**Low TV cabinet with an open bay for players and two drawers**

**Who and why**
- Households that want the television at seated eye level, with players in reach and small things out of sight.
- Sold flat-packed at a middle price. 3,000 a year.

**Room**
- At most 1,450 mm wide and 500 mm deep, handles included. Top 450 to 550 mm above the floor.
- At least 90 mm clear below for a vacuum cleaner's head.
- At most 45 kg, so that two people can lift it.

**What it holds**
- A television of up to 40 kg, anywhere on the top, its feet up to 1,100 mm apart. The drawers must still run after years of load.
- Two players, each 430 mm wide, up to 300 mm deep and 10 kg. Either both are up to 130 mm high, or one is 160 and the other 100.
- Leads from both players to the wall, with plugs up to 50 mm across.
- In each drawer 10 kg, in at least 600 x 300 x 100 mm.

**Use**
- Drawers open by at least 250 mm, with 30 N or less when loaded. Whatever guides them stays out of sight from above.
- With nothing on the top and both loaded drawers open, it stands by itself.
- A child pressing 200 N on an open drawer must not tip it. A wall fixing is allowed.
- Dry, heated rooms; floors not quite flat.
- Real wood on the faces and edges that show, able to take knocks.

**Delivery**
- No piece or pre-assembled unit thicker than 80 mm.
- Two adults build it in two hours with ordinary hand tools.

**Maker**
- A panel-furniture workshop that also works solid wood.
- No veneer press: boards come ready faced. No metalwork or moulding: fittings are bought.

---

**What the loads come to**

Television 40 kg, players 20 kg, drawer contents 20 kg and the cabinet's own 41 kg make 121 kg, or 1,190 N. On an uneven floor one leg may carry half, so each leg joint is sized for 600 N. The other hard cases are the top's slow sag onto the drawers, and tipping.

**1. Two unequal bays**

The cabinet is 1,300 wide, 450 deep and 512 high. A 430 mm player needs a bay of about 500, and the drawers get the remaining 748. Equal bays would be 624 each. Runners and drawer sides take 42 of that, which leaves 582 inside, below the 600 asked for. Reaching 600 would need a wider cabinet, with idle width beside the players.

The divider also holds up the top. A 40 kg load in the middle of a simple 748 span sags 400 x 748³ / (48 x 19 x 10⁸) = 1.8 mm. Over the full 1,264 it would be 9 mm.

**2. Board for the case, solid oak where it is knocked**

Case and drawer boxes are 16 mm MDF and the top is 22, all bought with 0.6 mm oak veneer on both faces. A solid oak drawer front, 148 high, could swell 1 to 2 mm between winter and summer, in a 3 mm gap. Particleboard is lighter, but MDF keeps clean edges at the narrow grooves, and its ordinary grade is made for dry rooms. In 22 mm board throughout, the cabinet would weigh about 49 kg, over the limit.

Edges that show get a 2 mm oak strip with 1 mm rounded arrises. Legs, rails and knobs are solid oak.

**3. Keeping the top off the upper drawer**

The gap over the upper front is 6 mm; those below and between the fronts are 3. The top's front edge stands 18 mm ahead of the drawer fronts and shades the wide gap. With 40 kg in the middle of the drawer bay, a top of 16 mm board would sag 400 x 748³ / (48 x 8.1 x 10⁸) = 4.3 mm at once. Creep makes that about 2.15 times as much after years, 9.3 mm, which closes the gap. The top is therefore 22 mm board, over twice as stiff, for 6 mm more height and 2.6 kg. It sags 1.8 mm at once and about 4 mm after years.

With a centred set, which puts at most half its weight in the middle of the drawer bay, I estimate 0.6 mm of sag at once and 1.2 mm after years, still to be tested.

**4. Players and their leads**

The shelf rests on four 5 mm pins, with three heights 32 mm apart. In the middle position the spaces are 145 and 147 high. One hole up they are 177 and 115, so the tall player fits too. Seats 2 mm deep under the shelf drop over the pins and stop it sliding out.

A 60 mm hole near the shelf's rear edge drops the upper leads into the lower space, and a second one in the back lets all leads out. The shelf is 396 deep, with 328 ahead of the hole.

**5. Drawers on concealed runners**

Wood sliding on wood would need about 0.3 x 150 N = 45 N to open a loaded drawer, so the runners have balls. Side-mounted ones would fit the width, but show when the drawer is open. Concealed runners lie under the drawer, partly in a 13 mm recess, and need 5 mm a side. They open 280 mm to a stop, and two clips release the drawer without a tool.

The box is 706 x 334 x 114 inside. Its 6 mm bottom lies on the runners and in four grooves. Under 10 kg, spread, it sags about 1 mm over the 334 between front and back; a 3 mm sheet would sag eight times as much.

**6. Feet wide enough for open drawers**

The frame is set in, so that a screwdriver still reaches the bottom's outer cams beside the end rails once the frame is on. Upright legs on it would bring the feet in too. The legs therefore lean out 20° along the diagonals, and their toes end just inside the top's outline. Each stands on a levelling glide, whose middle is about 20 mm behind the toe. I take the cabinet to tip there.

With both drawers out and loaded:
- The fixed part, 30.7 kg acting 209 mm behind the front glides, gives 63 Nm.
- The drawers, 30 kg acting 103 mm ahead, take back 30 Nm.
- The 33 Nm left is overcome by about 115 N on a front, 284 mm ahead of the glides.

With upright legs, about 25 N would do it. A 200 N child still needs a wall strap: (57 - 33) Nm / 0.412 m is about 60 N of pull, on a strap rated at 600 N.

**7. A leg joint that comes apart**

Fixed legs would break the 80 mm packing limit. Each leg, 24 thick, slides between two mitred rails and seats on a glued corner block, held by two M6 hanger bolts. The foot is 84 mm outside that seat: 600 N x 84 mm = 50 Nm. Over the 45 mm from the block's upper edge to the lower bolt, that is 1.1 kN. By handbook values the bolt's 40 mm of thread in oak's side grain holds over 4 kN.

**8. A foot in the middle**

Two 24 x 60 oak rails alone, spanning 1,184 under 1,000 N spread, would sag about 2 mm. A centre foot stops them at 1 mm. It is that much short of the floor, so on a flat floor the cabinet can't rock on it.

With fixed feet, a floor more than 1 mm high in the middle could still make it rock. Each leg and the centre foot therefore has an M6 levelling glide in a screw-in insert. Screwed home, its base bears on the wood; it can come out 10 mm and keep its full hold in the insert.

**How the pieces are made**

- Case boards, shelf and drawer boards: cut and routed from veneered sheet, bored, edge-banded and lacquered. One board thickness, but for the top.
- Back and drawer bottoms: cut from prefinished oak-faced sheet, with play in the grooves.
- Legs: routed from planed oak, grain along the leg, 8 mm radius under the heel.
- Rails, blocks and centre foot: planed, sawn and bored in jigs.
- Knobs: turned from oak rod.
- Bought: runners and clips, 20 cam sets, caps, dowels, shelf pins, M6 fittings, levelling glides, screws and wall strap.

**Assembly**

1. At the factory, band the boards, drive the inserts and hanger bolts, and glue rails and blocks into one flat frame, 60 thick.
2. Screw the runners to the divider and right side. Set cam bolts and dowels.
3. Stand the divider on the bottom, add the sides, and lock the cams.
4. Slide the back down its grooves. Lay on the top, lock its cams and cap those in the open bay, then screw the back and strap to the divider.
5. Screw the glides into the legs and centre foot. Bolt on the frame with eight bolts, then the legs and centre foot.
6. Put in the pins and shelf.
7. Screw the knobs and clips to each drawer's front. Join the drawer's sides to its back, slide in the bottom, close it with the front, and push it onto its runners.
8. Level the cabinet with the legs' glides, and set the centre one 1 mm off the floor. Screw the strap to the wall.

**Check against the brief**

| Target | Verdict |
|---|---|
| Size | Met: 1,300 wide, 456 deep over the knobs, 512 high, or 522 with the glides 10 mm out |
| 90 mm clear below | Met: 104 under the heads of the frame bolts |
| 45 kg | Met: about 41 (veneered board 30.5, thin sheet 3, oak 4.5, fittings 2.5) |
| 40 kg anywhere on the top | Met by calculation if it stands for years on the drawer bay alone, midway from front to back: 1.8 x 2.15 is about 4 mm, in a 6 mm gap. Well forward, where the front edge sags more, the top's twist and creep have to be worked out before release; if they close the gap, it or the top's thickness must grow. Well forward and centred: to be tested |
| Feet 1,100 apart | Met: the top is 1,300 long |
| Players | Met: bay 500 wide; 145 and 147 high, or 177 and 115; 328 deep ahead of the shelf's hole; 10 kg on four pins rated at 15 kg each |
| Plugs of 50 mm | Met: 60 mm holes. The cabinet must stand about 10 mm off the wall to leave room for the leads |
| Drawer room and load | Met: 706 x 334 x 114; runners carry 25 kg a pair, for about 15 kg with the box |
| Opening 250 mm | Met: 280, of which 246 is clear of the top's edge |
| Opening force; runners hidden | Force to be tested; runners hidden |
| Stands with drawers open | Met by calculation: 63 Nm against 30 |
| Floors not quite flat | Met: the glides under the legs and the centre foot each adjust by 10 mm |
| Child on a drawer | **Missed**: child and contents exceed the runners' rating, so they may bend. Pairs that hold 15 kg spread and 200 N at the open front, and open no farther than 280 so that the tipping sums stand, must replace them; they cost more. Which make does this at 350 long, and what room and holes it needs, has to be worked out and tried. Tipping: to be tested with the strap |
| Real wood | Met on faces and banded edges, where 2 mm of solid oak takes the knocks. **Missed** at the cable holes' rims: they are bare board. Each 60 mm hole lies behind a player 430 wide, but shows in an empty bay. Oak rings that leave 52 mm clear, so that a 50 mm plug still passes, must line them; they aren't in the model yet |
| 80 mm units | Met: 60 |
| Two hours to build | To be tested. For the cabinet itself a screwdriver, a 4 mm hex key and a 10 mm spanner are enough |
| Middle price | Not costed: parts and labour at 3,000 a year, with the stronger runners, have to be priced before release |

Weak spots I accept: only 8 mm of shelf behind its cable hole, knob screws in end grain, and uncapped cams inside the drawers. The bare rims in both cable holes, which show when the bay is empty, stay open until they are lined.

I haven't yet put the stronger runners or the oak rings into the model that follows. They hold up its release.

design.py (build123d, millimetres) builds the pieces and their assembly, and ends with product, the parts list, where each made piece names the folder of its shop programs. Its other words: bodies: what moves as one, the first standing still; joins: how the copies of a body hold; joints: a tree, each at 0 in the pose drawn; stops: copies that meet at the end of a range; order: each copy with the way it comes from, and how far; show: about six seconds of the product at work; carries: the load of its use; yearly: how many are made in a year; spec: the ratings, loads, sizes and flows of such a product.

FILE: design.py
"""Low oak TV cabinet: an open bay with a shelf, two drawers, and a frame with splayed legs."""
from collections import namedtuple
from math import radians, sqrt, tan

from build123d import *


# Case
WIDTH, DEPTH, HEIGHT = 1300, 450, 512
BOARD, TOP_T = 16, 22  # the top is thicker, so that it stays clear of the upper drawer
EDGING, EASE = 2, 1  # oak strip on each edge that shows, and the radius on its arrises
OVERHANG = 2  # of the top, all round
LEG_H = 166  # from the floor to the case, glides included
BAY = 500  # clear width of the open bay
BACK_T, BACK_INSET = 3, 13  # the back, and its inner face from the rear edges
GROOVE, GROOVE_PLAY, PANEL_PLAY = 6, 0.4, 0.5  # depth, extra width, room at a panel's edge
BACK_SCREW_Z = 76  # two screws into the divider, from mid height; the upper one holds the wall strap too
DIVIDER_D = 400  # set back from the front edge
SHELF_D, SHELF_PLAY, LOWER_BAY_H = 396, 2, 145
CABLE_D, SHELF_CABLE, BACK_CABLE = 60, 38, 35  # the holes' centres from the shelf's rear edge and above the bottom
GRID, PIN_SPAN = 32, 320  # 32 mm system
SEAT_W, SEAT_L, SPOON_T = 12, 14, 2  # seats under the shelf: it drops over its supports and can't slide out
DIVIDER_CAMS, DIVIDER_DOWELS = (-144, 144), (-112, 112)
SIDE_CAMS, SIDE_DOWELS = (-144, 144), (-176, 0, 176)  # a driver reaches the lower cams between the legs

# Drawers
GAP, GAP_UNDER, GAP_BEHIND = 2, 3, 1  # beside and under each front, and between it and the divider's edge
GAP_OVER = 6  # under the top's overhang, room for it to sag with 40 kg in the middle of the drawer bay: 1.8 at once, 4 with creep
DRAWER_L, DRAWER_H, DRAWER_RISE = 350, 133, 10  # the box, and its lower edge above the front's
SIDE_TAIL = 12  # the sides run on past the back, to leave board round its bolts and dowels
FLOOR_T, RECESS = 6, 13  # the drawer's bottom, and the room under it for a concealed runner
CUTOUT_W, CUTOUT_H, CUTOUT_R = 35, 17, 4  # the runner's way through the drawer's back
DRAWER_CAM = 76  # above the sides' lower edge, with a dowel over and under it
KNOB_SPAN = 480
KNOB_L, KNOB_BASE, KNOB_WAIST, KNOB_HEAD = 24, 15, 17, 24
KNOB_RIM, KNOB_DOME, KNOB_EASE = 3, 1, 1.5
KNOB_PILOT_DEPTH = 20
OPEN = {"lower": 280, "upper": 150}

# Frame
LONG_RAIL, END_RAIL, RAIL_H = 1150, 318, 60  # lengths over the mitres' tips
OAK_T, OAK_PLAY = 24, 0.2  # legs and centre foot, and their play in the frame; the rails are as thick
LEG_TOP, LEG_FOOT, LEG_LEAN, LEG_EASE = 57, 41, 20, 3  # the taper, from the top to the foot; the legs splay along the diagonals
HEEL_R = 8  # under the leg's heel, which fills the slot between two mitres and seats on the corner block
BLOCK_T, BLOCK_DOWEL = 32, 16  # corner block, and its dowels from the mitre's inner edge
POST_W, POST_EASE = 40, 2  # centre foot
HOUSING, RELIEF = 6, 1  # the foot is let into the cross rail, and is short so that the cabinet can't rock on it
FRAME_ROWS = (-15, 15)  # dowels and bolts, from a rail's mid height
FRAME_BOLTS = (-480, -160, 160, 480)  # through each long rail up into the bottom

# Bought fittings and their holes
CAM_D, CAM_H, CAM_PLAY, CAM_BORE, CAM_REACH = 15, 12, 0.2, 12.5, 24  # 15 mm cam with a 24 mm bolt
CAM_LOCK = 85  # degrees until the cam bites; it is tightened on to as much as half a turn
BOLT_PILOT, EDGE_HOLE = 5, 8
DOWEL_D, DOWEL_PLAY, FACE_DEPTH, EDGE_DEPTH = 8, 0.1, 12, 20
FRAME_DOWEL, FRAME_DEPTH = 35, 18
BOLT_D, BOLT_L, BOLT_HOLE, WASHER_T = 6, 70, 7, 1.6  # M6 connector bolt, and the large washer under each nut
HANGER_L, HANGER_WOOD, HANGER_THREAD, HANGER_PILOT = 80, 40, 32, 4.5  # M6 hanger bolt, sunk by its wood thread
INSERT_D, INSERT_L, INSERT_PILOT, TIP_ROOM = 12, 10, 9, 2  # M6 screw-in insert; the room beyond it and a hanger bolt
GLIDE_D, GLIDE_T, GLIDE_L, OAK_PILOT = 20, 6, 20, 9.5  # M6 levelling glide's base and stud, and its insert's hole in oak
PIN_D, PIN_DEPTH, PIN_GRIP = 5, 9.5, 0.1  # 5 mm shelf pin, drawn plain at the size over its ribs
SCREW, CLIP_SCREW, LONG_SCREW = (3.5, 14), (3.5, 16), (4, 35)
SCREW_PILOT, LONG_PILOT, SCREW_DEPTH, SCREW_CLEAR = 2.5, 2.8, 12.5, 0.5
STRAP_L, STRAP_W, STRAP_T, EYE_T = 200, 15, 1.5, 3  # wall strap; its length is between the eyes

# Concealed runner, 350 long, to the usual undermount pattern (Blum Tandem and its like)
RUNNER_L, TRAVEL, RUNNER_T, RUNNER_SETBACK = 350, 280, 2, 3
RUNNER_ROOM = 21 - BOARD  # the drawer is 42 narrower inside than its opening
RUNNER_H, RUNNER_W, RUNNER_DROP = 43, 16, 10  # wall flange, moving channel, underside below the drawer's side
RUNNER_HOLES, RUNNER_HOLE_Z = (37, 69, 165, 293), 27
HOOK_D, HOOK_DEPTH, HOOK_X, HOOK_Z = 6, 10, 7, RECESS + 11  # the rear peg's hole, from the corner of the drawer's back
CLIP_T, CLIP_HOLES = 4, (50, 82)  # the front locking clip's plate, and its screws from the cabinet's wall

# Sizes that follow
INNER_X = WIDTH / 2 - OVERHANG - BOARD
CASE_D = DEPTH - 2 * OVERHANG
FLOOR_Z, ROOF_Z = LEG_H + BOARD, HEIGHT - TOP_T
INNER_H, MID_Z = ROOF_Z - FLOOR_Z, (ROOF_Z + FLOOR_Z) / 2
BACK_Y = CASE_D / 2 - BACK_INSET
BACK_SLOT = BACK_T + GROOVE_PLAY
GROOVE_Y = BACK_Y + BACK_SLOT / 2
BAY_X, DIVIDER_X = BAY / 2 - INNER_X, BAY + BOARD / 2 - INNER_X
DIVIDER_Y, SHUT_Y = BACK_Y - DIVIDER_D / 2, BACK_Y - DIVIDER_D - GAP_BEHIND
SHELF_Y, SHELF_Z, SHELF_L = BACK_Y - PANEL_PLAY - SHELF_D / 2, FLOOR_Z + LOWER_BAY_H, BAY - 2 * SHELF_PLAY
WALL_X = {1: DIVIDER_X + BOARD / 2, -1: INNER_X}  # the drawer bay's walls: 1 is left, -1 right
BOX_W = WALL_X[-1] - WALL_X[1] - 2 * RUNNER_ROOM
BOX_IN, SIDE_L = BOX_W - 2 * BOARD, DRAWER_L + SIDE_TAIL
FRONT_W, FRONT_H = 2 * INNER_X - BAY - GAP, (INNER_H - 2 * GAP_UNDER - GAP_OVER) / 2
FLOOR_SLOT = FLOOR_T + GROOVE_PLAY
FLOOR_GROOVE = RECESS + FLOOR_SLOT / 2
DRAWER_Z = {name: FLOOR_Z + GAP_UNDER + DRAWER_RISE + i * (FRONT_H + GAP_UNDER) for i, name in enumerate(OPEN)}
SLOT = OAK_T + OAK_PLAY
FRAME_X, FRAME_Y, RAIL_Z = LONG_RAIL / 2 + SLOT / sqrt(2), END_RAIL / 2 + SLOT / sqrt(2), LEG_H - RAIL_H / 2
HEEL, BLOCK_L = SLOT / 2 + OAK_T * sqrt(2), SLOT + 2 * BLOCK_T
LEG_L = LEG_H - GLIDE_T
TOE = LEG_L * tan(radians(LEG_LEAN))  # how far the leg's foot reaches out
CROSS_L, CROSS_X, POST_H = 2 * (FRAME_Y - OAK_T), HOUSING - (POST_W + OAK_T) / 2, LEG_L - RELIEF
X, Y, Z = Vector(1, 0, 0), Vector(0, 1, 0), Vector(0, 0, 1)
HANDS = {1: "left", -1: "right"}
UP, DOWN = (Align.CENTER, Align.CENTER, Align.MIN), (Align.CENTER, Align.CENTER, Align.MAX)


def at(origin, z, x=None):
    return Plane(origin, x_dir=x, z_dir=z).location


# Where each wooden copy stands. A board's origin is the middle of its grooved or bored face.
DRAWER = {n: Pos((WALL_X[1] + WALL_X[-1]) / 2, SHUT_Y - OPEN[name], DRAWER_Z[name]) for n, name in enumerate(OPEN, 1)}
RAILS = ["Long rail-1", "End rail-1", "Long rail-2", "End rail-2"]  # front, right, rear, left
PLACE = {
    "Top-1": at((0, 0, ROOF_Z), -Z, X),
    "Bottom-1": Pos(0, 0, FLOOR_Z),
    "Left side-1": at((-INNER_X, 0, (LEG_H + ROOF_Z) / 2), X, Y),
    "Right side-1": at((INNER_X, 0, (LEG_H + ROOF_Z) / 2), -X, -Y),
    "Divider-1": at((DIVIDER_X - BOARD / 2, DIVIDER_Y, MID_Z), -X, -Y),
    "Shelf-1": at((BAY_X, SHELF_Y, SHELF_Z), -Z, X),
    "Back-1": at((0, BACK_Y + BACK_T, MID_Z - PANEL_PLAY), Y, -X),
    "Cross rail-1": Pos(CROSS_X, 0, RAIL_Z) * Rot(Z=-90),
    "Centre foot-1": Pos(Z=GLIDE_T + RELIEF),
}
CORNERS = {}  # x points out along the diagonal
for i, rail in enumerate(RAILS):
    along, out = (FRAME_Y, FRAME_X) if i % 2 else (FRAME_X, FRAME_Y)
    CORNERS[i + 1] = corner = Rot(Z=90 * i) * Pos(along, -out, RAIL_Z) * Rot(Z=-45)
    PLACE[rail] = Rot(Z=90 * i) * Pos(0, OAK_T / 2 - out, RAIL_Z)
    PLACE[f"Leg-{i + 1}"] = corner * Pos(Z=RAIL_H / 2) * Rot(X=90) * Rot(Z=LEG_LEAN - 90)
    PLACE[f"Corner block-{i + 1}"] = corner * Pos(X=-HEEL - BLOCK_T / 2) * Rot(Z=-90)
for n, box in DRAWER.items():
    PLACE[f"Drawer front-{n}"] = box * at((-(BOARD + GAP) / 2, 0, FRONT_H / 2 - DRAWER_RISE), Y, -X)
    PLACE[f"Drawer back-{n}"] = box * at((0, DRAWER_L - BOARD, DRAWER_H / 2), -Y, X)
    PLACE[f"Drawer bottom-{n}"] = box * Pos(0, (DRAWER_L - BOARD) / 2, RECESS + FLOOR_T)
    for h, hand in HANDS.items():
        PLACE[f"Drawer {hand} side-{n}"] = box * at((-h * BOX_IN / 2, SIDE_L / 2, DRAWER_H / 2), h * X, h * Y)

# Each board's finished length and width, and the edges that are banded. End strips lie between the long ones.
BOARDS = {
    "Top": (WIDTH, DEPTH, {"Top edging": [Y, -Y], "Top end edging": [X, -X]}),
    "Bottom": (2 * INNER_X, CASE_D, {"Bottom edging": [-Y]}),
    "Left side": (CASE_D, ROOF_Z - LEG_H, {"Side edging": [-X]}),
    "Right side": (CASE_D, ROOF_Z - LEG_H, {"Side edging": [X]}),
    "Divider": (DIVIDER_D, INNER_H, {"Divider edging": [X]}),
    "Shelf": (SHELF_L, SHELF_D, {"Shelf edging": [Y]}),
    "Drawer front": (FRONT_W, FRONT_H, {"Front edging": [Y, -Y], "Front end edging": [X, -X]}),
    "Drawer left side": (SIDE_L, DRAWER_H, {"Drawer side edging": [Y]}),
    "Drawer right side": (SIDE_L, DRAWER_H, {"Drawer side edging": [Y]}),
    "Drawer back": (BOX_IN, DRAWER_H, {"Drawer back edging": [Y]}),
}


def piece_of(name):
    return name.rpartition("-")[0]


def thickness(piece):
    """Of a board, and of the strips on its edges"""
    return TOP_T if piece.startswith("Top") else BOARD


def core(piece):
    """A board less its strips: length, width and middle."""
    length, width, strips = BOARDS[piece]
    edges = sum(strips.values(), [])
    return length - EDGING * sum(abs(e.X) for e in edges), width - EDGING * sum(abs(e.Y) for e in edges), -EDGING / 2 * sum(edges, Vector())


EDGING_L, BANDED = {}, {}  # each kind of strip's length, and the board that each copy is glued to
for name in [name for name in PLACE if piece_of(name) in BOARDS]:
    length, width, strips = BOARDS[piece_of(name)]
    for kind, edge in [(kind, edge) for kind, edges in strips.items() for edge in edges]:
        copy = f"{kind}-{1 + sum(piece_of(other) == kind for other in BANDED)}"
        EDGING_L[kind], BANDED[copy] = length if edge.Y else core(piece_of(name))[1], name
        PLACE[copy] = PLACE[name] * at((edge.X * length / 2, edge.Y * width / 2, -thickness(kind) / 2), Z, edge.cross(Z))

# A fitting joins one piece's face to another's edge: its z points into the edge, its x to the cam's side.
Fit = namedtuple("Fit", "at face edge")
CAMS, DOWELS, FRAME_DOWELS = [], [], []


def joint(face, edge, place, cams, dowels):
    CAMS.extend(Fit(place * Pos(Y=y), face, edge) for y in cams)
    DOWELS.extend(Fit(place * Pos(Y=y), face, edge) for y in dowels)


joint("Bottom-1", "Divider-1", at((DIVIDER_X, DIVIDER_Y, FLOOR_Z), Z, -X), DIVIDER_CAMS, DIVIDER_DOWELS)
joint("Top-1", "Divider-1", at((DIVIDER_X, DIVIDER_Y, ROOF_Z), -Z, -X), DIVIDER_CAMS, DIVIDER_DOWELS)
for h, side in ((1, "Left side-1"), (-1, "Right side-1")):
    joint("Top-1", side, at((-h * (INNER_X + BOARD / 2), 0, ROOF_Z), -Z, h * X), SIDE_CAMS, SIDE_DOWELS)
    joint(side, "Bottom-1", at((-h * INNER_X, 0, LEG_H + BOARD / 2), h * X, -Z), SIDE_CAMS, SIDE_DOWELS)
for n, box in DRAWER.items():
    for h, hand in HANDS.items():
        side = f"Drawer {hand} side-{n}"
        joint(f"Drawer front-{n}", side, box * at((-h * (BOX_W - BOARD) / 2, 0, DRAWER_CAM), Y, h * X), [0], (-GRID, GRID))
        joint(side, f"Drawer back-{n}", box * at((-h * BOX_IN / 2, DRAWER_L - BOARD / 2, DRAWER_CAM), h * X, Y), [0], (-GRID, GRID))
for i, rail in enumerate(RAILS):
    reach = (END_RAIL if i % 2 else LONG_RAIL) / 2 - OAK_T - BLOCK_DOWEL
    for end, n in ((1, i + 1), (-1, (i - 1) % 4 + 1)):
        FRAME_DOWELS += [Fit(PLACE[rail] * at((end * reach, OAK_T / 2, z), Y), rail, f"Corner block-{n}") for z in FRAME_ROWS]
for h, rail in ((1, RAILS[0]), (-1, RAILS[2])):
    FRAME_DOWELS += [Fit(at((CROSS_X, -h * CROSS_L / 2, RAIL_Z + z), h * Y), rail, "Cross rail-1") for z in FRAME_ROWS]
PLACE["Long rail-2"] *= Rot(Y=180)  # turned over, so that the two long rails are bored alike

# The other fittings: z points out of the hole.
CAM_SEAT = at((BOARD / 2, 0, CAM_REACH), X, -Z)
CAPPED = [n for n, fit in enumerate(CAMS, 1) if fit.edge in ("Divider-1", "Left side-1")]  # those in the open bay
PINS = {h: [at((BAY_X - h * BAY / 2, DIVIDER_Y + y, SHELF_Z + SPOON_T / 2), h * X, Z) for y in (-PIN_SPAN / 2, PIN_SPAN / 2)] for h in HANDS}
PIN_HOLES = {h: [Pos(Z=k * GRID) * pin for pin in PINS[h] for k in (-1, 0, 1)] for h in HANDS}
RUNNERS = {h: [Pos(WALL_X[h], SHUT_Y + RUNNER_SETBACK, z) for z in DRAWER_Z.values()] for h in HANDS}
SLIDERS = {h: [Pos(Y=-out) * runner for runner, out in zip(RUNNERS[h], OPEN.values())] for h in HANDS}
WALL_HOLES = {h: [runner * at((0, y, RUNNER_HOLE_Z), h * X) for runner in RUNNERS[h] for y in RUNNER_HOLES] for h in HANDS}
CLIP_PILOTS = {h: [slider * at((h * x, -RUNNER_SETBACK, RECESS / 2), Y) for slider in SLIDERS[h] for x in CLIP_HOLES] for h in HANDS}
BACK_HOLE, STRAP_HOLE = [at((DIVIDER_X, BACK_Y, MID_Z + z), Y, -Z) for z in (-BACK_SCREW_Z, BACK_SCREW_Z)]
HANGERS = [corner * at((-HEEL, 0, z), -X) for corner in CORNERS.values() for z in FRAME_ROWS]
FOOT_BOLTS = [at((POST_W / 2, 0, RAIL_Z + z), X) for z in FRAME_ROWS]
NUT_SEATS = [hanger * Pos(Z=BLOCK_T) for hanger in HANGERS] + [at((CROSS_X - OAK_T / 2, 0, RAIL_Z + z), -X) for z in FRAME_ROWS]
INSERTS = [at((x, -h * (FRAME_Y - OAK_T / 2), LEG_H), -Z) for h in HANDS for x in FRAME_BOLTS]
GLIDES = [corner * at((TOE - LEG_FOOT / 2, 0, GLIDE_T - RAIL_Z), -Z) for corner in CORNERS.values()] + [at((0, 0, GLIDE_T + RELIEF), -Z)]
KNOB_HOLES = [PLACE[f"Drawer front-{n}"] * Pos(X=h * KNOB_SPAN / 2) for n in DRAWER for h in HANDS]


# Features that the boards share
def on(name, places):
    """Places in the cabinet, as the named copy sees them."""
    return Locations(*[PLACE[name].inverse() * place for place in places])


def drill(name, places, d, depth):
    if places:
        with on(name, places):
            Hole(d / 2, depth)


def board(piece):
    """The board is cut square, and smaller by its edging."""
    length, width, middle = core(piece)
    with Locations(middle):
        Box(length, width, thickness(piece), align=DOWN)


def joint_holes(name):
    """Holes for the cams, cam bolts and dowels of one copy"""
    cams = [fit.at for fit in CAMS if fit.edge == name]
    drill(name, [place * CAM_SEAT for place in cams], CAM_D + CAM_PLAY, CAM_BORE)
    drill(name, cams, EDGE_HOLE, CAM_REACH)
    drill(name, [fit.at for fit in CAMS if fit.face == name], BOLT_PILOT, FACE_DEPTH)
    drill(name, [fit.at for fit in DOWELS if fit.face == name], DOWEL_D, FACE_DEPTH)
    drill(name, [fit.at for fit in DOWELS if fit.edge == name], DOWEL_D, EDGE_DEPTH)
    drill(name, [fit.at for fit in FRAME_DOWELS if name in (fit.face, fit.edge)], DOWEL_D, FRAME_DEPTH)


def countersink(screw):
    CounterSinkHole((screw[0] + SCREW_CLEAR) / 2, screw[0], counter_sink_angle=90)


def make_edging(length, height):
    """Oak edge band, its face on y = 0."""
    with BuildPart() as edging:
        Box(length, EDGING, height, align=(Align.CENTER, Align.MAX, Align.CENTER))
        fillet(edging.edges().filter_by(Axis.X).group_by(Axis.Y)[-1], EASE)
    return edging.part


# Case. The veneer runs upright on the sides and the divider, and lengthwise on the other boards.
def make_top():
    with BuildPart() as top:
        board("Top")
        with BuildSketch():
            with Locations((0, -GROOVE_Y)):
                SlotCenterToCenter(2 * (INNER_X + GROOVE), BACK_SLOT)
        extrude(amount=-GROOVE, mode=Mode.SUBTRACT)
        joint_holes("Top-1")
    return top.part


def make_bottom():
    with BuildPart() as bottom:
        board("Bottom")
        with Locations((0, GROOVE_Y)):
            Box(WIDTH, BACK_SLOT, GROOVE, align=DOWN, mode=Mode.SUBTRACT)
        joint_holes("Bottom-1")
        drill("Bottom-1", INSERTS, INSERT_PILOT, INSERT_L + TIP_ROOM)
    return bottom.part


def make_left_side():
    with BuildPart() as side:
        board("Left side")
        with Locations((GROOVE_Y, 0)):
            Box(BACK_SLOT, HEIGHT, GROOVE, align=DOWN, mode=Mode.SUBTRACT)
        joint_holes("Left side-1")
        drill("Left side-1", PIN_HOLES[1], PIN_D, PIN_DEPTH)
    return side.part


def make_right_side():
    with BuildPart() as side:
        board("Right side")
        with Locations((-GROOVE_Y, 0)):
            Box(BACK_SLOT, HEIGHT, GROOVE, align=DOWN, mode=Mode.SUBTRACT)
        joint_holes("Right side-1")
        drill("Right side-1", WALL_HOLES[-1], SCREW_PILOT, SCREW_DEPTH)
    return side.part


def make_divider():
    with BuildPart() as divider:
        board("Divider")
        joint_holes("Divider-1")
        drill("Divider-1", PIN_HOLES[-1], PIN_D, PIN_DEPTH)
        drill("Divider-1", [*WALL_HOLES[1], BACK_HOLE], SCREW_PILOT, SCREW_DEPTH)
        drill("Divider-1", [STRAP_HOLE], LONG_PILOT, LONG_SCREW[1] - BACK_T)
    return divider.part


def make_shelf():
    with BuildPart() as shelf:
        board("Shelf")
        with Locations((0, SHELF_CABLE - SHELF_D / 2)):
            Hole(CABLE_D / 2)
        with BuildSketch():
            with Locations((0, SHELF_Y - DIVIDER_Y)), GridLocations(SHELF_L, PIN_SPAN, 2, 2):
                SlotOverall(2 * SEAT_L, SEAT_W)
        extrude(amount=-SPOON_T, mode=Mode.SUBTRACT)
    return shelf.part


def make_back():
    with BuildPart() as back:
        Box(2 * (INNER_X + GROOVE - PANEL_PLAY), INNER_H + 2 * (GROOVE - PANEL_PLAY), BACK_T, align=DOWN)
        drill("Back-1", [at((BAY_X, BACK_Y, FLOOR_Z + BACK_CABLE), Y)], CABLE_D, BOARD)
        drill("Back-1", [STRAP_HOLE], LONG_SCREW[0] + SCREW_CLEAR, BOARD)
        with on("Back-1", [BACK_HOLE * Pos(Z=BACK_T)]):
            countersink(SCREW)
    return back.part


# Drawer
def make_drawer_front():
    with BuildPart() as front:
        board("Drawer front")
        with BuildSketch():
            with Locations((-(BOARD + GAP) / 2, DRAWER_RISE + FLOOR_GROOVE - FRONT_H / 2)):
                SlotCenterToCenter(BOX_IN + 2 * GROOVE, FLOOR_SLOT)
        extrude(amount=-GROOVE, mode=Mode.SUBTRACT)
        joint_holes("Drawer front-1")
        drill("Drawer front-1", CLIP_PILOTS[1][:2] + CLIP_PILOTS[-1][:2], SCREW_PILOT, SCREW_DEPTH)
        with GridLocations(KNOB_SPAN, 0, 2, 1):
            countersink(LONG_SCREW)
    return front.part

def make_drawer_side(h):
    name = f"Drawer {HANDS[h]} side-1"
    with BuildPart() as side:
        board(piece_of(name))
        with Locations((0, FLOOR_GROOVE - DRAWER_H / 2)):
            Box(SIDE_L, FLOOR_SLOT, GROOVE, align=DOWN, mode=Mode.SUBTRACT)
        joint_holes(name)
    return side.part


def make_drawer_back():
    with BuildPart() as back:
        board("Drawer back")
        with Locations((0, FLOOR_GROOVE - DRAWER_H / 2)):
            Box(BOX_IN, FLOOR_SLOT, GROOVE, align=DOWN, mode=Mode.SUBTRACT)
        with BuildSketch():
            with Locations((0, -DRAWER_H / 2)), GridLocations(BOX_IN, 0, 2, 1):
                RectangleRounded(2 * CUTOUT_W, 2 * CUTOUT_H, CUTOUT_R)
        extrude(amount=-BOARD, mode=Mode.SUBTRACT)
        joint_holes("Drawer back-1")
        with Locations((0, HOOK_Z - DRAWER_H / 2, -BOARD)), GridLocations(BOX_IN - 2 * HOOK_X, 0, 2, 1):
            Hole(HOOK_D / 2, HOOK_DEPTH)
    return back.part


def make_drawer_bottom():
    with BuildPart() as bottom:
        Box(BOX_IN + 2 * (GROOVE - PANEL_PLAY), DRAWER_L - BOARD + 2 * (GROOVE - PANEL_PLAY), FLOOR_T, align=DOWN)
    return bottom.part

def make_knob():
    """The seat lies on z = 0, the head toward -z."""
    neck, rim = KNOB_L - KNOB_DOME - KNOB_RIM, (KNOB_HEAD / 2, KNOB_DOME - KNOB_L)
    with BuildPart() as knob:
        with BuildSketch(Plane.XZ) as half:
            with BuildLine():
                Polyline((0, -KNOB_L), (0, 0), (KNOB_BASE / 2, 0))
                ThreePointArc((KNOB_BASE / 2, 0), (KNOB_WAIST / 2, -neck / 2), (KNOB_HEAD / 2, -neck))
                Line((KNOB_HEAD / 2, -neck), rim)
                TangentArc((0, -KNOB_L), rim, tangent=(1, 0))
            make_face()
            fillet(half.vertices().sort_by_distance(rim)[0], KNOB_EASE)
        revolve(axis=Axis.Z)
        Hole(LONG_PILOT / 2, KNOB_PILOT_DEPTH)
    return knob.part


# Frame
def make_leg():
    """Drawn from the outer corner of its head, and turned so that the grain runs along x."""
    throat = Vector((TOE - LEG_FOOT + LEG_TOP) * RAIL_H / LEG_L - LEG_TOP, -RAIL_H)
    with BuildPart() as leg:
        with BuildSketch(Plane.XY.rotated((0, 0, 90 - LEG_LEAN))) as outline:
            Polygon((0, 0), (-HEEL, 0), (-HEEL, -RAIL_H), throat, (TOE - LEG_FOOT, -LEG_L), (TOE, -LEG_L), align=None)
            fillet(outline.vertices().sort_by_distance(throat)[0], HEEL_R)
        extrude(amount=OAK_T / 2, both=True)
        fillet(leg.edges().filter_by(Axis.Z, reverse=True), LEG_EASE)
        drill("Leg-1", HANGERS[:2], HANGER_PILOT, HANGER_WOOD + TIP_ROOM)
        drill("Leg-1", GLIDES[:1], OAK_PILOT, GLIDE_L + TIP_ROOM)
    return leg.part


def planed(part, length, thickness=OAK_T):
    Box(length, thickness, RAIL_H)
    fillet(part.edges().filter_by(Axis.X), EASE)


def mitred(part, length, thickness=OAK_T):
    """A planed length with its long face toward -y."""
    planed(part, length, thickness)
    for end in (1, -1):
        split(bisect_by=Plane((end * length / 2, -thickness / 2, 0), z_dir=(end, 1, 0)), keep=Keep.BOTTOM)


def make_long_rail():
    with BuildPart() as rail:
        mitred(rail, LONG_RAIL)
        joint_holes("Long rail-1")
        drill("Long rail-1", INSERTS[:len(FRAME_BOLTS)], BOLT_HOLE, RAIL_H)
    return rail.part


def make_end_rail():
    with BuildPart() as rail:
        mitred(rail, END_RAIL)
        joint_holes("End rail-1")
    return rail.part


def make_corner_block():
    """Glued and dowelled to two rails; the leg's two bolts pass through it"""
    with BuildPart() as block:
        mitred(block, BLOCK_L, BLOCK_T)
        joint_holes("Corner block-1")
        drill("Corner block-1", HANGERS[:2], BOLT_HOLE, BLOCK_T)
    return block.part


def make_cross_rail():
    """Carries the centre foot"""
    with BuildPart() as rail:
        planed(rail, CROSS_L)
        with Locations((0, OAK_T / 2)):
            Box(SLOT, 2 * HOUSING, RAIL_H, mode=Mode.SUBTRACT)
        joint_holes("Cross rail-1")
        drill("Cross rail-1", FOOT_BOLTS, BOLT_HOLE, BOLT_L)
    return rail.part


def make_centre_foot():
    with BuildPart() as foot:
        with BuildSketch():
            RectangleRounded(POST_W, OAK_T, POST_EASE)
        extrude(amount=POST_H)
        drill("Centre foot-1", FOOT_BOLTS, BOLT_HOLE, POST_W)
        drill("Centre foot-1", GLIDES[-1:], OAK_PILOT, GLIDE_L + TIP_ROOM)
    return foot.part


# Bought parts
def turned(*outline):
    with BuildPart() as part:
        with BuildSketch(Plane.XZ):
            Polygon((0, outline[0][1]), *outline, (0, outline[-1][1]), align=None)
        revolve(axis=Axis.Z)
    return part.part


def cross(length, width, depth, mode=Mode.SUBTRACT):
    with PolarLocations(0, 2, angular_range=180):
        Box(length, width, depth, align=DOWN, mode=mode)


def make_screw(d, length):
    with BuildPart() as screw:
        add(turned((0.04 * d, -length), (d / 2, 1.2 * d - length), (d / 2, -d / 2), (d, 0)))
        cross(d, d / 5, d / 3)
    return screw.part


def make_dowel(length):
    r, end = (DOWEL_D - DOWEL_PLAY) / 2, length / 2  # 8 mm over its flutes, drawn plain with room for the glue
    return turned((r - 1, -end), (r, 1 - end), (r, end - 1), (r - 1, end))


def make_connector_bolt():
    r = BOLT_D / 2
    with BuildPart() as bolt:
        add(turned((r - 0.6, -BOLT_L), (r, 0.6 - BOLT_L), (r, 30 - BOLT_L), (2.65, 30 - BOLT_L), (2.65, 0), (7.25, 0), (7.25, 1.1), (5.65, 2)))
        with BuildSketch(Plane.XY.offset(2)):
            RegularPolygon(2, 6, major_radius=False)
        extrude(amount=-2.6, mode=Mode.SUBTRACT)
    return bolt.part


def make_hanger_bolt():
    r, end = BOLT_D / 2, HANGER_L - HANGER_WOOD
    return turned((0.5, -HANGER_WOOD), (r, 5 - HANGER_WOOD), (r, end - 0.6), (r - 0.6, end))


def make_insert():
    with BuildPart() as insert:
        Cylinder(INSERT_D / 2, INSERT_L, align=DOWN)  # its wood thread plain, at the major diameter
        Hole(BOLT_D / 2)
        with BuildSketch():
            RegularPolygon(3.1, 6, major_radius=False)
        extrude(amount=-4, mode=Mode.SUBTRACT)
    return insert.part


def make_glide():
    """Screwed home, its base against the foot"""
    r, base = BOLT_D / 2, GLIDE_D / 2
    return turned((r - 0.6, -GLIDE_L), (r, 0.6 - GLIDE_L), (r, 0), (base, 0), (base, GLIDE_T - 1), (base - 1, GLIDE_T))


def make_washer():
    with BuildPart() as washer:
        Cylinder(9, WASHER_T, align=UP)
        Hole(3.2)
    return washer.part


def make_nut():
    with BuildPart() as nut:
        with BuildSketch():
            RegularPolygon(5, 6, major_radius=False)
        extrude(amount=5.2)
        Hole(BOLT_D / 2)
    return nut.part


def make_wall_strap():
    """Against tipping. Its free eye takes a screw and plug to suit the owner's wall"""
    with BuildPart() as strap:
        with Locations((STRAP_L / 2, 0)):
            Box(STRAP_L, STRAP_W, STRAP_T, align=UP)
        with Locations((0, 0, EYE_T), (STRAP_L, 0, EYE_T)):
            Cylinder(STRAP_W / 2 + 1, EYE_T, align=DOWN)
            countersink(LONG_SCREW)
    return strap.part


def make_cam_bolt():
    thread = [(2.15, -11), (3.1, -9), (3.1, 0)]  # plain, at its major diameter
    shank = [(3.75, 0), (3.75, 1.5), (3, 1.5), (3, 14.9), (2, 15.9), (2, 19.9)]
    with BuildPart() as bolt:
        add(turned(*thread, *shank, (3.4, 20.4), (3.4, 21.6), (2.6, 22.4)))
        with Locations((0, 0, 22.4)):
            cross(4, 1, 1.8)
    return bolt.part


def make_cam():
    with BuildPart() as cam:
        Cylinder(CAM_D / 2, CAM_H, align=DOWN)
        with Locations((1.1, 0, -3)):  # off-centre track that draws the bolt's head in
            Cylinder(5, CAM_H, align=DOWN, mode=Mode.SUBTRACT)
        with Locations((0, 0, -BOARD / 2 - 2.3)):  # slot for the bolt's neck
            Cylinder(CAM_D, 4.6, 200, align=(None, None, Align.MIN), mode=Mode.SUBTRACT)
        with Locations((CAM_D / 2, 0, 3.7 - BOARD / 2)):  # mouth for the head
            Box(CAM_D, 7.4, CAM_H, align=DOWN, mode=Mode.SUBTRACT)
        cross(7.5, 1.3, 2.2)
    return cam.part


def make_cam_cap():
    with BuildPart() as cap:
        Cylinder(9, 1.2, align=UP)
        fillet(cap.edges().sort_by(Axis.Z)[-1], 1)
        cross(7.5, 1.34, 2, Mode.ADD)  # the cross that grips in the cam's slot, without its crush ribs
    return cap.part


def make_shelf_pin():
    r = (PIN_D + PIN_GRIP) / 2
    with BuildPart() as pin:
        add(turned((r - 0.5, -7.5), (r, -7), (r, 0), (3.5, 0), (3.5, 1.5)))
        with BuildSketch(Plane.YZ):  # the flat spoon that the shelf lies on
            with Locations((0, 7)):
                RectangleRounded(8, 12, 3)
        extrude(amount=SPOON_T / 2, both=True)
    return pin.part


# Concealed runner and its locking clip; balls, side float, detent and the clip's height adjuster are left out
# Origin: on the cabinet's wall, at the runner's front end, level with the lower edge of the drawer's side.
PEG_X, TRACK_X, TRACK_Z = RUNNER_ROOM + BOARD + HOOK_X, 32, (RECESS - RUNNER_T) / 2
TRACK_W, TRACK_H = RUNNER_W - 2 * RUNNER_T, RECESS - RUNNER_T
LUG = 10  # the stop inside the channel, which meets each end of a slot in the track
ARM_X, ARM_T, ARM_L, LEVER_L = TRACK_X + RUNNER_W / 2 + 0.2, 2.5, 50, 28  # the clip's spring arm, beside the channel
TOOTH_Y, TOOTH_L, TOOTH_H, LATCH_PLAY = 35, 8, 7, 0.2


def strip(h, x, y, z, mode=Mode.ADD):
    """A block between two values on each axis, mirrored for the right hand."""
    with Locations((h * sum(x) / 2, sum(y) / 2, sum(z) / 2)):
        Box(x[1] - x[0], y[1] - y[0], z[1] - z[0], mode=mode)


def make_runner_rail(h):
    whole, low, half = (0, RUNNER_L), -RUNNER_DROP, TRACK_W / 2 - 0.1
    with BuildPart() as fixed:
        strip(h, (0, RUNNER_T), whole, (low, low + RUNNER_H))  # wall flange
        strip(h, (0, TRACK_X + 1), whole, (low, low + RUNNER_T))  # foot
        strip(h, (TRACK_X - 1, TRACK_X + 1), whole, (low, 1))  # web
        strip(h, (TRACK_X - half, TRACK_X + half), whole, (0.1, TRACK_H - 0.1))  # ball track
        strip(h, (TRACK_X - 3, TRACK_X + 3), (RUNNER_L - 2 * LUG - TRAVEL, RUNNER_L - LUG), (3, TRACK_H), Mode.SUBTRACT)
        with Locations(*[at((h * RUNNER_T, y, RUNNER_HOLE_Z), h * X) for y in RUNNER_HOLES]):
            countersink(SCREW)
    return fixed.part


def make_runner_slider(h):
    end = DRAWER_L - RUNNER_SETBACK
    whole, channel = (0, RUNNER_L), (TRACK_X - RUNNER_W / 2, TRACK_X + RUNNER_W / 2)
    with BuildPart() as moving:
        strip(h, channel, whole, (-RUNNER_T, RECESS))  # channel under the drawer's bottom
        strip(h, (TRACK_X - TRACK_W / 2, TRACK_X + TRACK_W / 2), whole, (0, TRACK_H), Mode.SUBTRACT)
        strip(h, (TRACK_X - 2, TRACK_X + 2), whole, (-RUNNER_T, 0), Mode.SUBTRACT)
        strip(h, (TRACK_X - 2, TRACK_X + 2), (RUNNER_L - 2 * LUG, RUNNER_L - LUG), (TRACK_Z, RECESS))  # stop
        strip(h, channel, (end, RUNNER_L), (RECESS, HOOK_Z + HOOK_D))  # rear hook, and its tapered peg that finds the hole
        with Locations(at((h * PEG_X, end, HOOK_Z), -Y)):
            Cone(HOOK_D / 2 - 0.1, HOOK_D / 2 - 1.5, HOOK_DEPTH - 2, align=UP)
        with Locations((h * channel[1], TOOTH_Y + TOOTH_L / 2, TRACK_Z)):  # window for the clip's tooth
            Box(2 * RUNNER_T, TOOTH_L + 2 * LATCH_PLAY, TOOTH_H + 2 * LATCH_PLAY, mode=Mode.SUBTRACT)
    return moving.part


def make_runner_clip(h):
    """Pushed home, the tooth rides up its ramp and drops into the channel. Pulling the lever forward lets go."""
    face, low, high, tip = CLIP_T - RUNNER_SETBACK, 3 - DRAWER_RISE, RECESS - 1, ARM_X - RUNNER_T
    with BuildPart() as clip:
        strip(h, (ARM_X, CLIP_HOLES[-1] + 8), (-RUNNER_SETBACK, face), (low, high))  # plate on the drawer's front
        strip(h, (ARM_X, ARM_X + ARM_T), (face, ARM_L), (low, high))
        strip(h, (ARM_X, ARM_X + LEVER_L), (ARM_L - ARM_T, ARM_L), (low, 2))  # lever, below the screwdriver's way
        with BuildSketch(Plane.XY.offset(TRACK_Z)):
            Polygon(*[(h * x, TOOTH_Y + y) for x, y in ((ARM_X, 0), (ARM_X, TOOTH_L), (tip, 1), (tip, 0))], align=None)
        extrude(amount=TOOTH_H / 2, both=True)
        with Locations(*[at((h * x, face, RECESS / 2), Y) for x in CLIP_HOLES]):
            countersink(CLIP_SCREW)
    return clip.part


def copies(piece, shape):
    return [place * shape for name, place in sorted(PLACE.items()) if piece_of(name) == piece]


def edging(piece):
    return copies(piece, make_edging(EDGING_L[piece], thickness(piece)))


if __name__ == "__main__":
    cam, cam_bolt, cap, dowel, frame_dowel = make_cam(), make_cam_bolt(), make_cam_cap(), make_dowel(30), make_dowel(FRAME_DOWEL)
    bolt, hanger, insert, glide, washer, nut = make_connector_bolt(), make_hanger_bolt(), make_insert(), make_glide(), make_washer(), make_nut()
    knob, pin, (screw, clip_screw, long_screw) = make_knob(), make_shelf_pin(), [make_screw(*size) for size in (SCREW, CLIP_SCREW, LONG_SCREW)]
    rails, sliders, clips = [{h: make(h) for h in HANDS} for make in (make_runner_rail, make_runner_slider, make_runner_clip)]
    locked = CAM_SEAT * Rot(Z=-CAM_LOCK)
    assembly = Compound(children=[
        PLACE["Top-1"] * make_top(),  # Top-1
        PLACE["Bottom-1"] * make_bottom(),  # Bottom-1
        PLACE["Left side-1"] * make_left_side(),  # Left side-1
        PLACE["Right side-1"] * make_right_side(),  # Right side-1
        PLACE["Divider-1"] * make_divider(),  # Divider-1
        PLACE["Shelf-1"] * make_shelf(),  # Shelf-1
        PLACE["Back-1"] * make_back(),  # Back-1
        *copies("Drawer front", make_drawer_front()),  # Drawer front
        *copies("Drawer left side", make_drawer_side(1)),  # Drawer left side
        *copies("Drawer right side", make_drawer_side(-1)),  # Drawer right side
        *copies("Drawer back", make_drawer_back()),  # Drawer back
        *copies("Drawer bottom", make_drawer_bottom()),  # Drawer bottom
        *edging("Top edging"),  # Top edging
        *edging("Top end edging"),  # Top end edging
        *edging("Bottom edging"),  # Bottom edging
        *edging("Side edging"),  # Side edging
        *edging("Divider edging"),  # Divider edging
        *edging("Shelf edging"),  # Shelf edging
        *edging("Front edging"),  # Front edging
        *edging("Front end edging"),  # Front end edging
        *edging("Drawer side edging"),  # Drawer side edging
        *edging("Drawer back edging"),  # Drawer back edging
        *[hole * Pos(Z=-BOARD) * knob for hole in KNOB_HOLES],  # Knob
        *copies("Leg", make_leg()),  # Leg
        *copies("Long rail", make_long_rail()),  # Long rail
        *copies("End rail", make_end_rail()),  # End rail
        *copies("Corner block", make_corner_block()),  # Corner block
        PLACE["Cross rail-1"] * make_cross_rail(),  # Cross rail-1
        PLACE["Centre foot-1"] * make_centre_foot(),  # Centre foot-1
        *[place * rails[1] for place in RUNNERS[1]],  # Runner left rail
        *[place * rails[-1] for place in RUNNERS[-1]],  # Runner right rail
        *[place * sliders[1] for place in SLIDERS[1]],  # Runner left slider
        *[place * sliders[-1] for place in SLIDERS[-1]],  # Runner right slider
        *[place * clips[1] for place in SLIDERS[1]],  # Runner left clip
        *[place * clips[-1] for place in SLIDERS[-1]],  # Runner right clip
        *[hole * Pos(Z=RUNNER_T) * screw for hole in WALL_HOLES[1] + WALL_HOLES[-1]],  # Runner screw
        *[hole * Pos(Z=CLIP_T) * clip_screw for hole in CLIP_PILOTS[1] + CLIP_PILOTS[-1]],  # Clip screw
        BACK_HOLE * Pos(Z=BACK_T) * screw,  # Back screw-1
        STRAP_HOLE * Pos(Z=BACK_T) * make_wall_strap(),  # Wall strap-1
        STRAP_HOLE * Pos(Z=BACK_T + EYE_T) * long_screw,  # Strap screw-1
        *[hole * long_screw for hole in KNOB_HOLES],  # Knob screw
        *[fit.at * cam_bolt for fit in CAMS],  # Cam bolt
        *[fit.at * locked * cam for fit in CAMS],  # Cam
        *[CAMS[n - 1].at * locked * cap for n in CAPPED],  # Cam cap
        *[fit.at * Pos(Z=(EDGE_DEPTH - FACE_DEPTH) / 2) * dowel for fit in DOWELS],  # Dowel
        *[fit.at * frame_dowel for fit in FRAME_DOWELS],  # Frame dowel
        *[hole * hanger for hole in HANGERS],  # Leg bolt
        *[hole * bolt for hole in FOOT_BOLTS],  # Foot bolt
        *[seat * washer for seat in NUT_SEATS],  # Washer

        *[seat * Pos(Z=WASHER_T) * nut for seat in NUT_SEATS],  # Nut
        *[hole * insert for hole in INSERTS + GLIDES],  # Insert
        *[hole * glide for hole in GLIDES],  # Glide
        *[hole * Pos(Z=RAIL_H) * bolt for hole in INSERTS],  # Frame bolt
        *[place * pin for place in PINS[1] + PINS[-1]],  # Shelf pin
    ])


# Order of assembly
def names(piece, *numbers):
    return [f"{piece}-{n}" for n in numbers]


def put(what, way=None, travel=60):
    step = {"put": [what] if isinstance(what, str) else what}
    return step if way is None else {**step, "from": way, "travel": travel}


def group(name, *steps):
    return {"group": name, "steps": list(steps)}


def axis_of(place):
    return Plane(place).z_dir


def banded(name):
    """A board, and its edging as the bander glues it on, the ends first."""
    return [put(name), *[put(copy, Plane(PLACE[copy]).y_dir, 10) for copy in reversed(BANDED) if BANDED[copy] == name]]


def fit_into(face):
    """The cam bolts and dowels that go into a piece's face before the joints are closed."""
    ways = {}
    for piece, fits in (("Cam bolt", CAMS), ("Dowel", DOWELS), ("Frame dowel", FRAME_DOWELS)):
        for n, fit in enumerate(fits, 1):
            if fit.face == face:
                ways.setdefault(tuple(round(v) for v in axis_of(fit.at)), []).append(f"{piece}-{n}")
    return [put(found, way, 40) for way, found in ways.items()]


def lock(face):
    """Each cam goes in with its mouth to the bolt, and is turned."""
    seats = {n: fit.at * CAM_SEAT for n, fit in enumerate(CAMS, 1) if fit.face == face}
    return [{**put(f"Cam-{n}", axis_of(seat), 20), "turn": {"at": seat.position, "axis": axis_of(seat), "angle": CAM_LOCK}}
            for n, seat in seats.items()]


def trestle(n, h):
    """A long rail with its two corner blocks."""
    rail = f"Long rail-{n}"
    return group(f"trestle {n}", put(rail), *fit_into(rail), put(names("Corner block", 2 * n - 1, (2 * n + 1) % 4 + 1), h * Y))


def nuts(n):
    return [put(names(piece, 2 * n - 1, 2 * n), axis_of(NUT_SEATS[2 * n - 1]), 20) for piece in ("Washer", "Nut")]


def glides(n):
    return [put(f"Insert-{len(INSERTS) + n}", -Z, 20), put(f"Glide-{n}", -Z, GLIDE_L + 10)]


def leg(n):
    inward = axis_of(HANGERS[2 * n - 1])
    return [group(f"leg {n}", put(f"Leg-{n}"), *glides(n), put(names("Leg bolt", 2 * n - 1, 2 * n), inward)), put(f"@leg {n}", -inward, HANGER_L), *nuts(n)]

def runners(h):
    count = len(WALL_HOLES[h])
    first = 1 if h == 1 else count + 1
    units = [put([f"Runner {HANDS[h]} rail-{n}", f"Runner {HANDS[h]} slider-{n}"], h * X) for n in DRAWER]
    return [*units, put(names("Runner screw", *range(first, first + count)), h * X, 20)]


def pair(piece, n):
    return [f"Runner {hand} {piece}-{n}" for hand in HANDS.values()]


def clip_screws(n):
    return names("Clip screw", 2 * n - 1, 2 * n, 2 * n + 3, 2 * n + 4)


def drawer(n):
    front, left, right = f"Drawer front-{n}", f"Drawer left side-{n}", f"Drawer right side-{n}"
    return [group(f"drawer left side {n}", *banded(left), *fit_into(left)),
            group(f"drawer right side {n}", *banded(right), *fit_into(right)),
            group(f"drawer front {n}", *banded(front), put(names("Knob", 2 * n - 1, 2 * n), -Y), put(names("Knob screw", 2 * n - 1, 2 * n), Y),
                  put(pair("clip", n), Y), put(clip_screws(n), Y, 20), *fit_into(front)),
            group(f"drawer {n}", *banded(f"Drawer back-{n}"),
                  put(f"@drawer left side {n}", -X), *lock(left), put(f"@drawer right side {n}", X), *lock(right),
                  put(f"Drawer bottom-{n}", -Y, SIDE_L), put(f"@drawer front {n}", -Y), *lock(front)),
            put(f"@drawer {n}", -Y, DEPTH)]


def drawer_body(n):
    wood = [f"Drawer {piece}-{n}" for piece in ("front", "left side", "right side", "back", "bottom")]
    cams = [k for k, fit in enumerate(CAMS, 1) if fit.face in wood]
    dowels = [k for k, fit in enumerate(DOWELS, 1) if fit.face in wood]
    return [*wood, *[copy for copy in BANDED if BANDED[copy] in wood], *names("Cam", *cams), *names("Cam bolt", *cams), *names("Dowel", *dowels),
            *names("Knob", 2 * n - 1, 2 * n), *names("Knob screw", 2 * n - 1, 2 * n), *pair("slider", n), *pair("clip", n), *clip_screws(n)]


def made(material, *pieces):
    return {name: {"folder": name.lower().replace(" ", "_"), "material": material, "finish": "oak"} for name in pieces}


def bought(name, material, finish, grams, *threads):
    return {"bought": name, "material": material, "finish": finish, "grams": grams, **({"threads": list(threads)} if threads else {})}


def thread(male, d, pitch, z0, z1):
    return {"male": male, "d": d, "pitch": pitch, "from": [0, 0, z0], "to": [0, 0, z1]}


product = {
    "name": "Oak TV cabinet with two drawers",
    "yearly": 3000,
    "pieces": {
        **made("MDF", *BOARDS, "Back", "Drawer bottom"),
        **made("oak", *EDGING_L, "Knob", "Leg", "Long rail", "End rail", "Corner block", "Cross rail", "Centre foot"),
        **{f"Runner {hand} {part}": bought(f"concealed drawer runner {RUNNER_L}, {hand}, opens {TRAVEL}, hold-in detent, 25 kg a pair",
                                           "mild steel S235", "blackened steel", grams)
           for hand in HANDS.values() for part, grams in (("rail", 330), ("slider", 150))},
        **{f"Runner {hand} clip": bought(f"front locking clip for concealed runner, {hand}, release lever, height adjuster",
                                         "acetal (POM)", "grey plastic", 8) for hand in HANDS.values()},
        **{f"{use} screw": {"bought": "WOOD {}x{}".format(*size)}
           for use, size in {"Runner": SCREW, "Back": SCREW, "Clip": CLIP_SCREW, "Knob": LONG_SCREW, "Strap": LONG_SCREW}.items()},
        "Wall strap": bought(f"furniture anti-tip wall strap {STRAP_L} x {STRAP_W}, nylon, two eyes, 600 N", "PA6", "white plastic", 6),
        **{name: bought(f"furniture connector bolt M6 x {BOLT_L}, 4 mm hex socket, zinc steel", "zinc steel", "zinc steel", 14.1,
                        thread(True, BOLT_D, 1, -BOLT_L, 30 - BOLT_L)) for name in ("Frame bolt", "Foot bolt")},
        "Leg bolt": bought(f"leg hanger bolt M6 x {HANGER_L}, wood thread {HANGER_WOOD}, zinc steel", "zinc steel", "zinc steel", 11, thread(True, BOLT_D, -2.6, 0, -HANGER_WOOD),
                           thread(True, BOLT_D, 1, HANGER_L - HANGER_WOOD - HANGER_THREAD, HANGER_L - HANGER_WOOD)),
        "Insert": bought(f"screw-in insert nut M6 x {INSERT_L}, flush, for a {INSERT_PILOT} mm hole in MDF or {OAK_PILOT} in oak", "zinc alloy", "zinc", 1.4,
                         thread(False, BOLT_D, 1, -INSERT_L, -4), thread(True, INSERT_D, -3.5, 0, -INSERT_L)),
        "Glide": bought(f"levelling glide M6 x {GLIDE_L}, steel stud, nylon base {GLIDE_D} x {GLIDE_T}", "PA6", "grey plastic", 6,
                        thread(True, BOLT_D, 1, -GLIDE_L, 0)),
        "Washer": bought("large or penny washer ISO7093 M6, 18 x 1.6, zinc steel", "mild steel", "zinc steel", 2.8),
        "Nut": {"bought": "ISO4032 M6"},
        "Cam bolt": bought("cam connector bolt 24, wood thread, 5 mm hole, for 15 mm cam", "zinc steel", "zinc steel", 6.5, thread(True, 6.2, -2.2, 0, -11)),
        "Cam": bought("cabinet cam fitting 15 x 12, board 16, for bolt 24 or 34, zinc", "zinc", "zinc", 7.4),
        "Cam cap": bought("cover cap 18 for 15 mm cam", "PP", "#b98a4e plastic", 0.3),
        "Dowel": bought("wood dowel 8 x 30, beech, fluted", "beech", "beech", 1.0),
        "Frame dowel": bought(f"wood dowel 8 x {FRAME_DOWEL}, beech, fluted", "beech", "beech", 1.2),
        "Shelf pin": bought("spoon shelf support, ribbed 5 mm pin, steel, 15 kg", "mild steel", "nickel", 2.7),
    },
    "bodies": {"case": ["Bottom-1"], **{f"{name} drawer": drawer_body(n) for n, name in enumerate(OPEN, 1)}},
    "joins": [
        *[[f"{piece}-{n}", wood, "glue"] for piece, fits in (("Dowel", DOWELS), ("Frame dowel", FRAME_DOWELS))
          for n, fit in enumerate(fits, 1) for wood in (fit.face, fit.edge)],
        *[[face, edge, "glue"] for face, edge in sorted({(fit.face, fit.edge) for fit in FRAME_DOWELS})],  # corner blocks and cross rail
        *[[copy, name, "glue"] for copy, name in BANDED.items()],  # hot melt
        # Caps and shelf pins are push fits, set and pulled by hand
        *[[f"Cam cap-{k}", f"Cam-{n}", "press"] for k, n in enumerate(CAPPED, 1)],
        *[[f"Shelf pin-{n}", "Left side-1" if n < 3 else "Divider-1", "press"] for n in (1, 2, 3, 4)],
        *[[clip, slider, "snap"] for n in DRAWER for clip, slider in zip(pair("clip", n), pair("slider", n))],
        *[["Shelf-1", f"Shelf pin-{n}", "rests"] for n in (1, 2, 3, 4)],
    ],
    # A drawer runs between its runners' stops. With both clips' levers pulled it slides off them, without a tool.
    "joints": [{"name": name, "type": "slide", "on": "case", "moves": f"{name} drawer", "at": DRAWER[n].position,
                "axis": -Y, "range": [-out, TRAVEL - out]} for n, (name, out) in enumerate(OPEN.items(), 1)],
    "stops": [{"joint": name, "at": end, "between": [f"Runner left slider-{n}", f"Runner left rail-{n}"]}
              for n, (name, out) in enumerate(OPEN.items(), 1) for end in (-out, TRAVEL - out)],
    "order": [
        *banded("Bottom-1"), put(names("Insert", *range(1, len(INSERTS) + 1)), -Z, 20), *fit_into("Bottom-1"),
        group("divider", *banded("Divider-1"), *runners(1)), put("@divider", Z), *lock("Bottom-1"),
        group("left side", *banded("Left side-1"), *fit_into("Left side-1")), put("@left side", -X), *lock("Left side-1"),
        group("right side", *banded("Right side-1"), *runners(-1), *fit_into("Right side-1")), put("@right side", X), *lock("Right side-1"),
        put("Back-1", Z, INNER_H + 2 * BOARD),
        group("top", *banded("Top-1"), *fit_into("Top-1")), put("@top", Z), *lock("Top-1"),
        *[put(f"Cam cap-{k}", axis_of(CAMS[n - 1].at * CAM_SEAT), 10) for k, n in enumerate(CAPPED, 1)],
        put("Back screw-1", Y, 20), put("Wall strap-1", Y, 20), put("Strap screw-1", Y, 40),
        # Rails and blocks are glued at the factory and pack flat; the legs and the foot are bolted on at home.
        trestle(1, 1), trestle(2, -1), *[group(f"end {n}", put(f"End rail-{n}"), *fit_into(f"End rail-{n}")) for n in (1, 2)],
        group("ladder", put("@trestle 1"), put("Cross rail-1", Y), put("@trestle 2", Y), put("@end 1", X), put("@end 2", -X)),
        put("@ladder", -Z), put(names("Frame bolt", *range(1, len(INSERTS) + 1)), -Z, BOLT_L + 10),
        *[step for n in CORNERS for step in leg(n)],
        group("centre foot", put("Centre foot-1"), *glides(len(CORNERS) + 1)),
        put("@centre foot", X), put(names("Foot bolt", 1, 2), X, BOLT_L + 10), *nuts(len(CORNERS) + 1),
        put(names("Shelf pin", 1, 2), X, 20), put(names("Shelf pin", 3, 4), -X, 20),
        group("shelf", *banded("Shelf-1")), {"put": ["@shelf"], "path": [[0, 0, 10], [0, -DEPTH, 0]]},
        *drawer(2), *drawer(1),
    ],
    "show": [{"move": {"upper": -OPEN["upper"], "lower": -OPEN["lower"]}, "seconds": 1.5},
             {"move": {"upper": TRAVEL - OPEN["upper"]}, "seconds": 1.5},
             {"move": {"upper": -OPEN["upper"]}, "seconds": 1.5},
             {"move": {"upper": 0, "lower": 0}, "seconds": 1.5}],
    "carries": [{"on": ["Top-1"], "newtons": 400}, {"on": ["Shelf-1"], "newtons": 100},
                {"on": ["Drawer bottom-1"], "newtons": 100}, {"on": ["Drawer bottom-2"], "newtons": 100}],
    "spec": {"size": [WIDTH, None, HEIGHT],
             "work": [{"drive": name, "by": "hand", "out": name, "travel": TRAVEL} for name in OPEN]},
}
